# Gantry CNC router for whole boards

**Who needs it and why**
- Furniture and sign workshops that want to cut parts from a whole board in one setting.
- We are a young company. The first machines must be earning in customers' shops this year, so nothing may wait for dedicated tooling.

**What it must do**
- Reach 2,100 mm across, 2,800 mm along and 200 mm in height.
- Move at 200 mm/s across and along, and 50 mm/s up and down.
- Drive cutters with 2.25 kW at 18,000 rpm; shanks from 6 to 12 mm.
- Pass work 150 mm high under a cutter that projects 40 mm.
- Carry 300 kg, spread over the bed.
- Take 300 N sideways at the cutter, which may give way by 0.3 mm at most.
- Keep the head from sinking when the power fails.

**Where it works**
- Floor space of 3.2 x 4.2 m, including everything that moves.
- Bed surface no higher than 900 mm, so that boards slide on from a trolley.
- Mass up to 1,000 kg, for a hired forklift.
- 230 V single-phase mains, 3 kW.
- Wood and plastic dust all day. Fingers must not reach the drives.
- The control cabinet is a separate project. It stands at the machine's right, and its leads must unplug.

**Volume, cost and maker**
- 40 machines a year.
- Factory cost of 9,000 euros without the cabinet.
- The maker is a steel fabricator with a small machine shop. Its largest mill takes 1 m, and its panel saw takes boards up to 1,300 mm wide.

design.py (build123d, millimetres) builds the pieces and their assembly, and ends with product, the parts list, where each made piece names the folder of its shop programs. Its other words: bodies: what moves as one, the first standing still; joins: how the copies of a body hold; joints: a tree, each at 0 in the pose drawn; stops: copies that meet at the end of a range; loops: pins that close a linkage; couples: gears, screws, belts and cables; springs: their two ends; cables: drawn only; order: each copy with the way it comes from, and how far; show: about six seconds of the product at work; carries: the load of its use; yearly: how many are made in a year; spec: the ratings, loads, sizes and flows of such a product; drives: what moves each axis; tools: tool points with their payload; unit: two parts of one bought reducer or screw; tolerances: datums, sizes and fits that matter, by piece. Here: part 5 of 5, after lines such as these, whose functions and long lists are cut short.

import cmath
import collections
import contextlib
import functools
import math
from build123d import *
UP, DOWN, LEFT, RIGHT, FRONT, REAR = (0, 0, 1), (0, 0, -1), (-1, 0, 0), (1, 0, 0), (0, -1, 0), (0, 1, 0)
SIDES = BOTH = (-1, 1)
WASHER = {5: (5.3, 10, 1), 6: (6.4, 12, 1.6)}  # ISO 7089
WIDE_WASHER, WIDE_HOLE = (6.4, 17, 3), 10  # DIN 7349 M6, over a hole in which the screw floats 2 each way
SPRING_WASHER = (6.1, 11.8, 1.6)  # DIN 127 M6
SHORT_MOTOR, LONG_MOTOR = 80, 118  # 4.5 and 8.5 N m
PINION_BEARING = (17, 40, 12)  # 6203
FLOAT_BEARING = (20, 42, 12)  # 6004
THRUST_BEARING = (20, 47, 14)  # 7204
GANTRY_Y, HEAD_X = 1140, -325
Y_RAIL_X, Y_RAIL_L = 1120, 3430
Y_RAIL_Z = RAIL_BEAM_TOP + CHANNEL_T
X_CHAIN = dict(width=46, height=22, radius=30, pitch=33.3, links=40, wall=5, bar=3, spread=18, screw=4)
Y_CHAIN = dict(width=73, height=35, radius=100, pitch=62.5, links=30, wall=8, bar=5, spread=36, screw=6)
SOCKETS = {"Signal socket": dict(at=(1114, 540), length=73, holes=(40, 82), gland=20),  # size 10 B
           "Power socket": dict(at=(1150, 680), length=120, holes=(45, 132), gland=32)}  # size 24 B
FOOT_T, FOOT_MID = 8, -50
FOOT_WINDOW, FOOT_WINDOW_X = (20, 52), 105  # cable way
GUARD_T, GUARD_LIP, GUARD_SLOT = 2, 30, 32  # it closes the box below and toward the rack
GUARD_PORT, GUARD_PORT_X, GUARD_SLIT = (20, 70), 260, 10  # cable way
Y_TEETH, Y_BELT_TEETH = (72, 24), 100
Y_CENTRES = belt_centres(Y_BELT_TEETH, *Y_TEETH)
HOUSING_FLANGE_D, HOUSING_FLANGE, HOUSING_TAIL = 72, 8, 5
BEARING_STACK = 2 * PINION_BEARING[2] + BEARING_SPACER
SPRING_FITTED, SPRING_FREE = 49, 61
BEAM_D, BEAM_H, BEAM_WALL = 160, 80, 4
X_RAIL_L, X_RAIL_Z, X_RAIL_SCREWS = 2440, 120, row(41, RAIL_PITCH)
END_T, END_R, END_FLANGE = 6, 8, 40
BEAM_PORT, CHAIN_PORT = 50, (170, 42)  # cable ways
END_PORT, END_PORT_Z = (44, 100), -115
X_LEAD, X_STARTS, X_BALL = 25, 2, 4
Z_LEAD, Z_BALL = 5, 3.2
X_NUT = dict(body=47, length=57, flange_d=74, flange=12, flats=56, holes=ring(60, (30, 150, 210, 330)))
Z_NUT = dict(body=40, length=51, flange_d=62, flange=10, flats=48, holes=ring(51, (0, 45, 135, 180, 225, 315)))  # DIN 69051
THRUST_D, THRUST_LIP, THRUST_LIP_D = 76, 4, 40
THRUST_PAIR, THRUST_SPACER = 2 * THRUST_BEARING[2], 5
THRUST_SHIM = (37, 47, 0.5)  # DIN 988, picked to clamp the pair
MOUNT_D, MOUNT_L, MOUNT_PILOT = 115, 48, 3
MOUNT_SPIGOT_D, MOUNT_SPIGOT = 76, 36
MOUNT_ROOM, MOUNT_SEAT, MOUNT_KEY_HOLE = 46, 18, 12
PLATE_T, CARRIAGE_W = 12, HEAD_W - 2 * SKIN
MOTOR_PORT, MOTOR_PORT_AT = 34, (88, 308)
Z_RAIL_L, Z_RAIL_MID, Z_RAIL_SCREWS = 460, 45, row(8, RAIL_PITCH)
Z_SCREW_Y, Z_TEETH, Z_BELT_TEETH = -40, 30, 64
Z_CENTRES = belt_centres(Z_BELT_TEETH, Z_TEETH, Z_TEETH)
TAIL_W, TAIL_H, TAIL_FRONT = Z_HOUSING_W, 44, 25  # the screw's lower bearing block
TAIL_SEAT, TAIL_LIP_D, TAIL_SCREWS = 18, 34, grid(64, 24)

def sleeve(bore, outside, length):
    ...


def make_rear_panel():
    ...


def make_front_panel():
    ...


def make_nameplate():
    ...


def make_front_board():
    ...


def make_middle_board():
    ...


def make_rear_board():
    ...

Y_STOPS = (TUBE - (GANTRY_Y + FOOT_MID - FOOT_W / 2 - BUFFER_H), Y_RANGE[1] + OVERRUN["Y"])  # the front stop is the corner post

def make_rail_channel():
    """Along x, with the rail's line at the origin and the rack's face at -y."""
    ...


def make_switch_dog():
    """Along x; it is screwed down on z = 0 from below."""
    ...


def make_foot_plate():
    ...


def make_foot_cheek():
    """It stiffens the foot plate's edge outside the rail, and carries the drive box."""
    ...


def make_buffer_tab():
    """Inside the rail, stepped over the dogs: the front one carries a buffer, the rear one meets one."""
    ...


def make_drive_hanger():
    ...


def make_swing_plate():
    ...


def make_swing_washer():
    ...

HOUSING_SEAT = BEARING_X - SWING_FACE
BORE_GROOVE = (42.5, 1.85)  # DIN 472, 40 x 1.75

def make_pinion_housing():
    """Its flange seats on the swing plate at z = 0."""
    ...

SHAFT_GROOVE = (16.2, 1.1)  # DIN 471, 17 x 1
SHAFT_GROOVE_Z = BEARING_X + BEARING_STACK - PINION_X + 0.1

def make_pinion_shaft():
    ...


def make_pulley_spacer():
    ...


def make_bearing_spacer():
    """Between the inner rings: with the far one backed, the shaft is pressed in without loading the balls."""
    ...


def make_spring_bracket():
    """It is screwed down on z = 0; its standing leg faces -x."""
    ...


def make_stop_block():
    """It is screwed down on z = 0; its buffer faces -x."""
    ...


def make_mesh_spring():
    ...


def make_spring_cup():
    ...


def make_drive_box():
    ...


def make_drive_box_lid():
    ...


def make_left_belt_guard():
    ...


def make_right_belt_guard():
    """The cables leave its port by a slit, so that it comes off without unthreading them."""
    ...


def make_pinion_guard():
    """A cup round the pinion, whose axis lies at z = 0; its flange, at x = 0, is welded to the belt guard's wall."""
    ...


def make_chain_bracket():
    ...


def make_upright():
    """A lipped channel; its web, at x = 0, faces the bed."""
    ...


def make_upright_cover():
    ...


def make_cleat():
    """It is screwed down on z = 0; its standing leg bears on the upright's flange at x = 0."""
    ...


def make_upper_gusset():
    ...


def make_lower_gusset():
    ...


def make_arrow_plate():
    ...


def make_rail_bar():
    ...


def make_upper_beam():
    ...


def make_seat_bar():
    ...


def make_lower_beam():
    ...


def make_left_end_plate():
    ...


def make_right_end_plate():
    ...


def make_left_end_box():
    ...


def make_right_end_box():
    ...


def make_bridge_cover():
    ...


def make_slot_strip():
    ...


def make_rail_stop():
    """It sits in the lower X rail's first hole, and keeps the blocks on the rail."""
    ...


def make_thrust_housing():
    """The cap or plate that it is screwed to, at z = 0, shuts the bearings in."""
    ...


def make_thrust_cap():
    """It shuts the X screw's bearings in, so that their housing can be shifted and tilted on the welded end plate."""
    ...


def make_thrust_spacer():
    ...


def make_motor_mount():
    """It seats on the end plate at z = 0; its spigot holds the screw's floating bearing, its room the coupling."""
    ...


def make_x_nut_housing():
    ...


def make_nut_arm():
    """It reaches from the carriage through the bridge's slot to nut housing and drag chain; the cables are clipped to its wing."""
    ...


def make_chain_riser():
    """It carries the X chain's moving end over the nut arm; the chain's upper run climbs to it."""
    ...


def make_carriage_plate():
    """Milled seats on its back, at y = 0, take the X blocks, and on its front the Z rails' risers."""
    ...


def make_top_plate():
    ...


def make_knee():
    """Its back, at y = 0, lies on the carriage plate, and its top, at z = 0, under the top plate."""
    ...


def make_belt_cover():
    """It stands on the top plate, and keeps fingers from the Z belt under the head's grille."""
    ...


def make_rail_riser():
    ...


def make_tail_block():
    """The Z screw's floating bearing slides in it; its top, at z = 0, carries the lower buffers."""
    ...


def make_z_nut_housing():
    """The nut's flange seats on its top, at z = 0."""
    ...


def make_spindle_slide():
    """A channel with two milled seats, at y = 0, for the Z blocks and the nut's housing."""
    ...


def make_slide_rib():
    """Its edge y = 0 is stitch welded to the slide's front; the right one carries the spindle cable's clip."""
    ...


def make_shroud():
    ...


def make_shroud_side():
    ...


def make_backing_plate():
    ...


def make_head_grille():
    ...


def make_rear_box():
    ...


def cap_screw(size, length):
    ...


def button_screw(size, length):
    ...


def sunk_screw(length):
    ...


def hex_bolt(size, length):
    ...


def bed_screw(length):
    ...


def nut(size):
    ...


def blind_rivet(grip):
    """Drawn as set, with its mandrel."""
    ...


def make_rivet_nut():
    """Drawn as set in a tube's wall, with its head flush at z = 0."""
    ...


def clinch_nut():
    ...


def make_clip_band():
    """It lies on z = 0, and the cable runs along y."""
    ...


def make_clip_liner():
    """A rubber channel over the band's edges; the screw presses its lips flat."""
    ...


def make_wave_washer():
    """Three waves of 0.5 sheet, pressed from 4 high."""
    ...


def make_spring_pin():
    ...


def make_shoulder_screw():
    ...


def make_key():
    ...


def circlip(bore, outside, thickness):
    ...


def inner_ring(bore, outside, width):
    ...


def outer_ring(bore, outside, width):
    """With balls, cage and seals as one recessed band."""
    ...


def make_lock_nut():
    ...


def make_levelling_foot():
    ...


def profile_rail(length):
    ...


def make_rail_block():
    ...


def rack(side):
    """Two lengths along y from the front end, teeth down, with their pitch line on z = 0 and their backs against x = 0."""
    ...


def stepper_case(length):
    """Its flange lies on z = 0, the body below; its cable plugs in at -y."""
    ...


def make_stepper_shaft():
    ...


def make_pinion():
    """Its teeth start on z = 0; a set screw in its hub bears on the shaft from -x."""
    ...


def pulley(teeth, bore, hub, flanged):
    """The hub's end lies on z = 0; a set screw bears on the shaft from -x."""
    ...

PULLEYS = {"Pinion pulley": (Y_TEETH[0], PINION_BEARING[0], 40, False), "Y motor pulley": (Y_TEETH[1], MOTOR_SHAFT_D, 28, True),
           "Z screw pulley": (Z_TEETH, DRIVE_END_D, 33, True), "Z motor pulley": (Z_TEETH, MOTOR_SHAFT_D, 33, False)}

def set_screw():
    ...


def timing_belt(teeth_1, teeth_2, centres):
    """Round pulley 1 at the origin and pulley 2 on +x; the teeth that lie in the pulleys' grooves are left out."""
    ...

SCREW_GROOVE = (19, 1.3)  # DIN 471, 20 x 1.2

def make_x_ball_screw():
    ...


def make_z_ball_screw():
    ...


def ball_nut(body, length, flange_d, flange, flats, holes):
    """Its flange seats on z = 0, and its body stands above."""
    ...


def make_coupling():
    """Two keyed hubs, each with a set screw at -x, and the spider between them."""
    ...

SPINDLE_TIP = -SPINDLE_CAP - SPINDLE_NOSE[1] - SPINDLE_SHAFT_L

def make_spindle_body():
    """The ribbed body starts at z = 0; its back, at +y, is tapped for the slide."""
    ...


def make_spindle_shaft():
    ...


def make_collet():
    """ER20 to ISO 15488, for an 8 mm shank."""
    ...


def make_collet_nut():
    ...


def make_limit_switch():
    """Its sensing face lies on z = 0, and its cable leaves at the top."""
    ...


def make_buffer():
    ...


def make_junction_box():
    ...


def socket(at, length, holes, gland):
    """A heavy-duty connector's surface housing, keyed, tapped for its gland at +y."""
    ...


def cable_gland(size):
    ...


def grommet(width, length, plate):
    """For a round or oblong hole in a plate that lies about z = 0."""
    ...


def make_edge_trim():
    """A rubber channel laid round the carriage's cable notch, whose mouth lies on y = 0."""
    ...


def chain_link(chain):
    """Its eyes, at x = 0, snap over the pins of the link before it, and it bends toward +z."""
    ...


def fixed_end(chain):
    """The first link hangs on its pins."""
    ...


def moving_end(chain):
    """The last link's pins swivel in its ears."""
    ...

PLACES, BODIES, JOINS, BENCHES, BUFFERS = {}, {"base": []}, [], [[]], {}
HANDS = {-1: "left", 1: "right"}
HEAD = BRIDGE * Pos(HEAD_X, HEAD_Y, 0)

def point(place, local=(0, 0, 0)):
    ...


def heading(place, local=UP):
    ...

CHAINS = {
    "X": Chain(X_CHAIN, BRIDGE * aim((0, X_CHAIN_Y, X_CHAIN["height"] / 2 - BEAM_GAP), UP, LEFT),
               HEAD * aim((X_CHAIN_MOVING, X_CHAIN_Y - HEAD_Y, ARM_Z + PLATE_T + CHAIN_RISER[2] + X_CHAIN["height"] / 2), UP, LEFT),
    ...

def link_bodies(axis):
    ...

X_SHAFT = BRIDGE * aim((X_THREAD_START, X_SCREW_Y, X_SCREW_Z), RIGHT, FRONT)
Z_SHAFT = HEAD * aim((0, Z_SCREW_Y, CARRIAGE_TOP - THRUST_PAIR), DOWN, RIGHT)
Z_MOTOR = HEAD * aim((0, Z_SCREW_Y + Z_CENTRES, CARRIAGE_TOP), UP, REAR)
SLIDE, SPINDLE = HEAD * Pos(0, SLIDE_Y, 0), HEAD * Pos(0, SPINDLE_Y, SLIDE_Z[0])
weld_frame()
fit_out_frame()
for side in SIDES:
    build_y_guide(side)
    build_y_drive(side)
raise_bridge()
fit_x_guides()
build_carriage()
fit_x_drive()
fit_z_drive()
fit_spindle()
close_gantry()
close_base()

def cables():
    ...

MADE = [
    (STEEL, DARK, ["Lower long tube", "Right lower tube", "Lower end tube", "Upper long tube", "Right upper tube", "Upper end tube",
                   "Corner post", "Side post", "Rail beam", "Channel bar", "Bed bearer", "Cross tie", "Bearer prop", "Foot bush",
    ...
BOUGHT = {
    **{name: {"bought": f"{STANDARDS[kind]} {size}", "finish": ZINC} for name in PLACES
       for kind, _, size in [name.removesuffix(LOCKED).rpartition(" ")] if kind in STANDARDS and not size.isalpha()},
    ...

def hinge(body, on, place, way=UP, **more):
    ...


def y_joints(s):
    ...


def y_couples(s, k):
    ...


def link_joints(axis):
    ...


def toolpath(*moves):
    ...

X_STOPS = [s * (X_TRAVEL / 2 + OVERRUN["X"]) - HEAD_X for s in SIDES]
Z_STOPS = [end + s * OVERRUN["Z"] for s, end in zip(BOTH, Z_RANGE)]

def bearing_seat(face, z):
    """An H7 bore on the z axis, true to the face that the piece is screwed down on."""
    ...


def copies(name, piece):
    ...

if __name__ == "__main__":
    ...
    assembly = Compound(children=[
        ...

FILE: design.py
        *copies("Signal socket", socket(**SOCKETS["Signal socket"])),  # Signal socket
        *copies("Cable gland M20", cable_gland(20)),  # Cable gland M20
        *copies("Power socket", socket(**SOCKETS["Power socket"])),  # Power socket
        *copies("Cable gland M32", cable_gland(32)),  # Cable gland M32
        *copies("Y chain fixed end", fixed_end(Y_CHAIN)),  # Y chain fixed end
        *copies("Y chain link", chain_link(Y_CHAIN)),  # Y chain link
        *copies("Y chain moving end", moving_end(Y_CHAIN)),  # Y chain moving end
        *copies("Levelling foot", make_levelling_foot()),  # Levelling foot
        *copies("Y rail", profile_rail(Y_RAIL_L)),  # Y rail
        *copies("Rail channel", make_rail_channel()),  # Rail channel
        *copies("Left rack", rack(-1)),  # Left rack
        *copies("Switch dog", make_switch_dog()),  # Switch dog
        *copies("Rail block", make_rail_block()),  # Rail block
        *copies("Foot plate", make_foot_plate()),  # Foot plate
        *copies("Foot cheek", make_foot_cheek()),  # Foot cheek
        *copies("Buffer tab", make_buffer_tab()),  # Buffer tab
        *copies("Drive hanger", make_drive_hanger()),  # Drive hanger
        *copies("Foot grommet", grommet(*FOOT_WINDOW, FOOT_T)),  # Foot grommet
        *copies("Rubber buffer", make_buffer()),  # Rubber buffer
        *copies("Stop block", make_stop_block()),  # Stop block
        *copies("Limit switch", make_limit_switch()),  # Limit switch
        *copies("Swing plate", make_swing_plate()),  # Swing plate
        *copies("Pinion housing", make_pinion_housing()),  # Pinion housing
        *copies("Bearing 6203 inner ring", inner_ring(*PINION_BEARING)),  # Bearing 6203 inner ring
        *copies("Bearing 6203 outer ring", outer_ring(*PINION_BEARING)),  # Bearing 6203 outer ring
        *copies("Bearing spacer", make_bearing_spacer()),  # Bearing spacer
        *copies("Bore circlip 40", circlip(35, BORE_GROOVE[0], 1.75)),  # Bore circlip 40
        *copies("Pinion shaft", make_pinion_shaft()),  # Pinion shaft
        *copies("Pinion", make_pinion()),  # Pinion
        *copies("Parallel key", make_key()),  # Parallel key
        *copies("Pinion pulley", pulley(*PULLEYS["Pinion pulley"])),  # Pinion pulley
        *copies("Pulley spacer", make_pulley_spacer()),  # Pulley spacer
        *copies("Shaft circlip 17", circlip(SHAFT_GROOVE[0], 21, 1)),  # Shaft circlip 17
        *copies("Y motor", stepper_case(SHORT_MOTOR)),  # Y motor
        *copies("Y motor shaft", make_stepper_shaft()),  # Y motor shaft
        *copies("Y motor pulley", pulley(*PULLEYS["Y motor pulley"])),  # Y motor pulley
        *copies("Y belt", timing_belt(*Y_TEETH, Y_CENTRES)),  # Y belt
        *copies("Spring bracket", make_spring_bracket()),  # Spring bracket
        *copies("Swing washer", make_swing_washer()),  # Swing washer
        *copies("Shoulder screw", make_shoulder_screw()),  # Shoulder screw
        *copies("Mesh spring", make_mesh_spring()),  # Mesh spring
        *copies("Spring cup", make_spring_cup()),  # Spring cup
        *copies("Right rack", rack(1)),  # Right rack
        *copies("Cleat", make_cleat()),  # Cleat
        *copies("Upright", make_upright()),  # Upright
        *copies("Spring pin", make_spring_pin()),  # Spring pin
        *copies("Lower gusset", make_lower_gusset()),  # Lower gusset
        *copies("Lower beam", make_lower_beam()),  # Lower beam
        *copies("Rail bar", make_rail_bar()),  # Rail bar
        *copies("Seat bar", make_seat_bar()),  # Seat bar
        *copies("Upper beam", make_upper_beam()),  # Upper beam
        *copies("Left end plate", make_left_end_plate()),  # Left end plate
        *copies("Right end plate", make_right_end_plate()),  # Right end plate
        *copies("Round grommet", grommet(BEAM_PORT, BEAM_PORT, BEAM_WALL)),  # Round grommet
        *copies("End grommet", grommet(*END_PORT, END_T)),  # End grommet
        *copies("Upper gusset", make_upper_gusset()),  # Upper gusset
        *copies("Slot strip", make_slot_strip()),  # Slot strip
        *copies("X rail", profile_rail(X_RAIL_L)),  # X rail
        *copies("Rail stop", make_rail_stop()),  # Rail stop
        *copies("Carriage plate", make_carriage_plate()),  # Carriage plate
        *copies("Port grommet", grommet(MOTOR_PORT, MOTOR_PORT, PLATE_T)),  # Port grommet
        *copies("Edge trim", make_edge_trim()),  # Edge trim
        *copies("Tail block", make_tail_block()),  # Tail block
        *copies("Wave washer", make_wave_washer()),  # Wave washer
        *copies("Nut arm", make_nut_arm()),  # Nut arm
        *copies("X nut housing", make_x_nut_housing()),  # X nut housing
        *copies("Chain riser", make_chain_riser()),  # Chain riser
        *copies("X chain fixed end", fixed_end(X_CHAIN)),  # X chain fixed end
        *copies("X chain link", chain_link(X_CHAIN)),  # X chain link
        *copies("X chain moving end", moving_end(X_CHAIN)),  # X chain moving end
        *copies("Rail riser", make_rail_riser()),  # Rail riser
        *copies("Z rail", profile_rail(Z_RAIL_L)),  # Z rail
        *copies("Thrust housing", make_thrust_housing()),  # Thrust housing
        *copies("Thrust cap", make_thrust_cap()),  # Thrust cap
        *copies("Shim ring", sleeve(*THRUST_SHIM)),  # Shim ring
        *copies("Bearing 7204 inner ring", inner_ring(*THRUST_BEARING)),  # Bearing 7204 inner ring
        *copies("Bearing 7204 outer ring", outer_ring(*THRUST_BEARING)),  # Bearing 7204 outer ring
        *copies("X ball screw", make_x_ball_screw()),  # X ball screw
        *copies("X ball nut", ball_nut(**X_NUT)),  # X ball nut
        *copies("Thrust spacer", make_thrust_spacer()),  # Thrust spacer
        *copies("Lock nut M20", make_lock_nut()),  # Lock nut M20
        *copies("Bearing 6004 inner ring", inner_ring(*FLOAT_BEARING)),  # Bearing 6004 inner ring
        *copies("Bearing 6004 outer ring", outer_ring(*FLOAT_BEARING)),  # Bearing 6004 outer ring
        *copies("Shaft circlip 20", circlip(SCREW_GROOVE[0], 24.4, 1.2)),  # Shaft circlip 20
        *copies("Jaw coupling", make_coupling()),  # Jaw coupling
        *copies("Motor mount", make_motor_mount()),  # Motor mount
        *copies("X motor", stepper_case(LONG_MOTOR)),  # X motor
        *copies("X motor shaft", make_stepper_shaft()),  # X motor shaft
        *copies("Junction box", make_junction_box()),  # Junction box
        *copies("Z ball screw", make_z_ball_screw()),  # Z ball screw
        *copies("Z ball nut", ball_nut(**Z_NUT)),  # Z ball nut
        *copies("Z nut housing", make_z_nut_housing()),  # Z nut housing
        *copies("Clip band", make_clip_band()),  # Clip band
        *copies("Clip liner", make_clip_liner()),  # Clip liner
        *copies("Top plate", make_top_plate()),  # Top plate
        *copies("Knee", make_knee()),  # Knee
        *copies("Z motor", stepper_case(LONG_MOTOR)),  # Z motor
        *copies("Z motor shaft", make_stepper_shaft()),  # Z motor shaft
        *copies("Z motor pulley", pulley(*PULLEYS["Z motor pulley"])),  # Z motor pulley
        *copies("Z screw pulley", pulley(*PULLEYS["Z screw pulley"])),  # Z screw pulley
        *copies("Z belt", timing_belt(Z_TEETH, Z_TEETH, Z_CENTRES)),  # Z belt
        *copies("Belt cover", make_belt_cover()),  # Belt cover
        *copies("Spindle", make_spindle_body()),  # Spindle
        *copies("Spindle shaft", make_spindle_shaft()),  # Spindle shaft
        *copies("Collet", make_collet()),  # Collet
        *copies("Collet nut", make_collet_nut()),  # Collet nut
        *copies("Spindle slide", make_spindle_slide()),  # Spindle slide
        *copies("Slide rib", make_slide_rib()),  # Slide rib
        *copies("Drive box", make_drive_box()),  # Drive box
        *copies("Drive box lid", make_drive_box_lid()),  # Drive box lid
        *copies("Left belt guard", make_left_belt_guard()),  # Left belt guard
        *copies("Right belt guard", make_right_belt_guard()),  # Right belt guard
        *copies("Pinion guard", make_pinion_guard()),  # Pinion guard
        *copies("Guard grommet", grommet(*GUARD_PORT, GUARD_T)),  # Guard grommet
        *copies("Chain bracket", make_chain_bracket()),  # Chain bracket
        *copies("Bridge cover", make_bridge_cover()),  # Bridge cover
        *copies("Left end box", make_left_end_box()),  # Left end box
        *copies("Upright cover", make_upright_cover()),  # Upright cover
        *copies("Arrow plate", make_arrow_plate()),  # Arrow plate
        *copies("Right end box", make_right_end_box()),  # Right end box
        *copies("Rear box", make_rear_box()),  # Rear box
        *copies("Shroud", make_shroud()),  # Shroud
        *copies("Shroud side", make_shroud_side()),  # Shroud side
        *copies("Backing plate", make_backing_plate()),  # Backing plate
        *copies("Head grille", make_head_grille()),  # Head grille
        *copies("Front board", make_front_board()),  # Front board
        *copies("Middle board", make_middle_board()),  # Middle board
        *copies("Rear board", make_rear_board()),  # Rear board
        *copies("Front panel", make_front_panel()),  # Front panel
        *copies("Rear panel", make_rear_panel()),  # Rear panel
        *copies("Nameplate", make_nameplate()),  # Nameplate
        *copies("Blind rivet 3", blind_rivet(3)),  # Blind rivet 3
        *copies("Blind rivet 3.2", blind_rivet(3.2)),  # Blind rivet 3.2
        *copies("Brass screw 4.8x13", bed_screw(13)),  # Brass screw 4.8x13
        *copies("Brass screw 4.8x16", bed_screw(16)),  # Brass screw 4.8x16
        *copies("Button screw M4x6, thread lock", button_screw(4, 6)),  # Button screw M4x6, thread lock
        *copies("Button screw M4x8, thread lock", button_screw(4, 8)),  # Button screw M4x8, thread lock
        *copies("Button screw M5x8, thread lock", button_screw(5, 8)),  # Button screw M5x8, thread lock
        *copies("Button screw M6x8, thread lock", button_screw(6, 8)),  # Button screw M6x8, thread lock
        *copies("Button screw M6x10, thread lock", button_screw(6, 10)),  # Button screw M6x10, thread lock
        *copies("Button screw M6x12, thread lock", button_screw(6, 12)),  # Button screw M6x12, thread lock
        *copies("Button screw M6x16, thread lock", button_screw(6, 16)),  # Button screw M6x16, thread lock
        *copies("Button screw M6x25", button_screw(6, 25)),  # Button screw M6x25
        *copies("Button screw M8x10, thread lock", button_screw(8, 10)),  # Button screw M8x10, thread lock
        *copies("Button screw M8x12, thread lock", button_screw(8, 12)),  # Button screw M8x12, thread lock
        *copies("Button screw M8x16, thread lock", button_screw(8, 16)),  # Button screw M8x16, thread lock
        *copies("Cap screw M4x25", cap_screw(4, 25)),  # Cap screw M4x25
        *copies("Cap screw M4x30", cap_screw(4, 30)),  # Cap screw M4x30
        *copies("Cap screw M5x12, thread lock", cap_screw(5, 12)),  # Cap screw M5x12, thread lock
        *copies("Cap screw M5x14, thread lock", cap_screw(5, 14)),  # Cap screw M5x14, thread lock
        *copies("Cap screw M5x16", cap_screw(5, 16)),  # Cap screw M5x16
        *copies("Cap screw M5x18", cap_screw(5, 18)),  # Cap screw M5x18
        *copies("Cap screw M5x20", cap_screw(5, 20)),  # Cap screw M5x20
        *copies("Cap screw M5x30", cap_screw(5, 30)),  # Cap screw M5x30
        *copies("Cap screw M5x50", cap_screw(5, 50)),  # Cap screw M5x50
        *copies("Cap screw M6x12, thread lock", cap_screw(6, 12)),  # Cap screw M6x12, thread lock
        *copies("Cap screw M6x20", cap_screw(6, 20)),  # Cap screw M6x20
        *copies("Cap screw M6x25", cap_screw(6, 25)),  # Cap screw M6x25
        *copies("Cap screw M6x30", cap_screw(6, 30)),  # Cap screw M6x30
        *copies("Cap screw M6x45", cap_screw(6, 45)),  # Cap screw M6x45
        *copies("Cap screw M6x50", cap_screw(6, 50)),  # Cap screw M6x50
        *copies("Cap screw M8x12, thread lock", cap_screw(8, 12)),  # Cap screw M8x12, thread lock
        *copies("Cap screw M8x16, thread lock", cap_screw(8, 16)),  # Cap screw M8x16, thread lock
        *copies("Cap screw M8x20, thread lock", cap_screw(8, 20)),  # Cap screw M8x20, thread lock
        *copies("Cap screw M8x30", cap_screw(8, 30)),  # Cap screw M8x30
        *copies("Cap screw M8x160, thread lock", cap_screw(8, 160)),  # Cap screw M8x160, thread lock
        *copies("Clinch nut M4", clinch_nut()),  # Clinch nut M4
        *copies("Countersunk screw M6x25", sunk_screw(25)),  # Countersunk screw M6x25
        *copies("Hexagon bolt M6x50", hex_bolt(6, 50)),  # Hexagon bolt M6x50
        *copies("Hexagon bolt M8x20, thread lock", hex_bolt(8, 20)),  # Hexagon bolt M8x20, thread lock
        *copies("Nut M5", nut(5)),  # Nut M5
        *copies("Nut M6", nut(6)),  # Nut M6
        *copies("Nut M8", nut(8)),  # Nut M8
        *copies("Nut M16", nut(16)),  # Nut M16
        *copies("Rivet nut M6", make_rivet_nut()),  # Rivet nut M6
        *copies("Set screw M5x6, thread lock", set_screw()),  # Set screw M5x6, thread lock
        *copies("Spring washer", circlip(*SPRING_WASHER)),  # Spring washer
        *copies("Thin nut M12", nut(12)),  # Thin nut M12
        *copies("Washer M5", sleeve(*WASHER[5])),  # Washer M5
        *copies("Washer M6", sleeve(*WASHER[6])),  # Washer M6
        *copies("Wide washer M6", sleeve(*WIDE_WASHER)),  # Wide washer M6
    ])

product = {
    "name": "Gantry CNC router 2100 x 2800",
    "yearly": 40,
    "pieces": {**{name: {"folder": name.lower().replace(" ", "_"), "material": material, "finish": finish}
                  for material, finish, names in MADE for name in names}, **BOUGHT},
    "bodies": BODIES,
    # Welds are MIG fillets, but plugs on the tapping bars, TIG on the shroud and a short arc on the studs.
    "joins": JOINS,
    "joints": [
        {"name": "Y", "type": "slide", "on": "base", "moves": "gantry", "at": [0, GANTRY_Y, Y_RAIL_Z], "axis": list(REAR),
         "range": list(Y_STOPS)},
        {"name": "X", "type": "slide", "on": "gantry", "moves": "carriage", "at": point(HEAD), "axis": list(RIGHT), "range": X_STOPS},
        {"name": "Z", "type": "slide", "on": "carriage", "moves": "slide", "at": point(SLIDE), "axis": list(UP), "range": Z_STOPS},
        hinge("spindle", "slide", SPINDLE), *y_joints(-1), *y_joints(1),
        hinge("X screw", "gantry", X_SHAFT, RIGHT), hinge("Z screw", "carriage", Z_SHAFT), hinge("Z rotor", "carriage", Z_MOTOR),
        *link_joints("X"), *link_joints("Y"),
    ],
    "loops": [{"between": [link_bodies(axis)[-1], chain.bodies[1]], "at": point(chain.moving), "axis": heading(chain.fixed, FRONT)}
              for axis, chain in CHAINS.items()],
    "stops": [
        *[{"joint": "Y", "at": at, "between": pair}
          for at, pair in zip(Y_STOPS, ([BUFFERS["Y", -1], "Corner post-1"], ["Buffer tab-2", BUFFERS["Y", 1]]))],
        *[{"joint": axis, "at": at, "between": [f"{axis} nut housing-1", BUFFERS[axis, end]]}
          for axis, stops in (("X", X_STOPS), ("Z", Z_STOPS)) for at, end in zip(stops, BOTH)],
        *[{"joint": f"{HANDS[s]} swing", "at": 0, "between": [f"Pinion-{k}", f"{HANDS[s].title()} rack-1"]}
          for k, s in enumerate(SIDES, 1)],
    ],
    "couples": [
        *y_couples(-1, 1), *y_couples(1, 2),
        {"follows": "X screw", "drive": "X", "ratio": -360 / X_LEAD, "between": ["X ball screw-1", "X ball nut-1"], "unit": True},
        {"follows": "Z screw", "drive": "Z", "ratio": -360 / Z_LEAD, "between": ["Z ball screw-1", "Z ball nut-1"], "unit": True},
        {"follows": "Z rotor", "drive": "Z screw", "between": ["Z motor pulley-1", "Z screw pulley-1"], "belt": "Z belt-1"},
    ],
    "springs": [{"copy": f"Mesh spring-{k}", "from": ["gantry", point(at)], "to": [f"{HANDS[s]} swing", point(at, (0, 0, SPRING_FITTED))]}
                for k, (s, at) in enumerate(zip(SIDES, PLACES["Mesh spring"]), 1)],
    # The cabinet, with its stop button and fuses, is left out; two keyed sockets on the chain tray take its cables.
    # 230 V mains: isolator, 25 A breaker, then the contactor, which the stop button drops, to the inverter and the 48 V supply.
    # Inverter, 3 x 230 V, its overload set to 8 A: power socket, power cable through both chains, spindle, which one core earths.
    # 48 V 17 A supply, four stepper drivers of 6 A, each fused: power socket, power cables to the left Y, right Y, X and Z motors.
    # The power cables are shielded chain cable for a flexing radius of 5 diameters: 4 x 1 mm2, 8 across, for 10 A,
    # and to the head, through the X chain's tight bend, thin-walled 4 x 0.75 mm2, 6 across, for 9 A.
    # 24 V supply, fused at 2 A, and five inputs of the motion card: signal socket, 7 x 0.5 mm2 trunk, the junction box's M12 outlet,
    # 3 x 0.34 mm2 leads from five of its sockets to the two Y, two X and one Z switches; the sixth is capped.
    # There are no encoders and no brakes: detent torque and friction hold Z without power.
    # Earth, 4 mm2: power socket to frame, frame to the right foot, lower beam to carriage; the seats from foot to beam are left bare.
    "cables": cables(),
    # A stepper's peak is its holding torque less friction, and it is rated at half of that; the fall with speed is left out
    "drives": [
        *[{"joint": "Y", "by": [f"Y motor-{k}", f"Y motor shaft-{k}"], "rated": 335, "peak": 670, "speed": 200} for k in (1, 2)],
        {"joint": "X", "by": ["X motor-1", "X motor shaft-1"], "rated": 960, "peak": 1900, "speed": 200},
        {"joint": "Z", "by": ["Z motor-1", "Z motor shaft-1"], "rated": 4500, "peak": 9000, "speed": 50},
        {"joint": "spindle", "by": ["Spindle-1", "Spindle shaft-1"], "rated": 1.2, "peak": 1.8, "speed": 18000 * 6},
    ],
    "tools": [{"on": "Collet nut-1", "at": point(SPINDLE, (0, 0, SPINDLE_TIP)), "payload_kg": 2}],
    "order": BENCHES[0],
    "show": toolpath(
        ({"Z": 60, "Y": -700, "X": -350}, 1.2),
        ({"Z": -85, "spindle": 1440}, 0.6),
        ({"X": 1000, "spindle": 4320}, 1.2),
        ({"Y": 1000, "spindle": 7200}, 1.4),
        ({"X": 0, "spindle": 9360}, 0.9),
        ({"Z": 0, "Y": 0}, 1.2),
    ),
    "tolerances": {
        "Pinion shaft": {"general": "ISO 2768-mK", "datums": [[PINION_BEARING[0] / 4, 0, 0]],
                         "features": [{"at": [0, PINION_BEARING[0] / 2, SHAFT_GROOVE_Z - 6], "size": [0, 0.012], "ra": 0.4}]},
        "Pinion housing": bearing_seat((0, HOUSING_FLANGE_D / 2 - 2, 0), HOUSING_SEAT + BEARING_STACK / 2),
        "Thrust housing": bearing_seat((0, THRUST_D / 2 - 4, 0), THRUST_PAIR / 2),
        "Motor mount": bearing_seat((0, MOUNT_D / 2 - 4, 0), MOUNT_SEAT / 2 - MOUNT_SPIGOT),
        "Tail block": bearing_seat((0, -PLATE_T - Z_SCREW_Y, -TAIL_H / 2), -TAIL_SEAT / 2),
    },
    "carries": [{"on": ["Front board-1", "Middle board-1", "Rear board-1"], "newtons": 3000}],
    # The load is what the spindle's torque gives on an 8 mm cutter.
    "spec": {"size": [2840, 3680, 1702], "grams": 790000, "volts": 230, "watts": 3000,
             "loads": [{"on": "Collet nut-1", "newtons": 300, "way": list(REAR)}]},
}
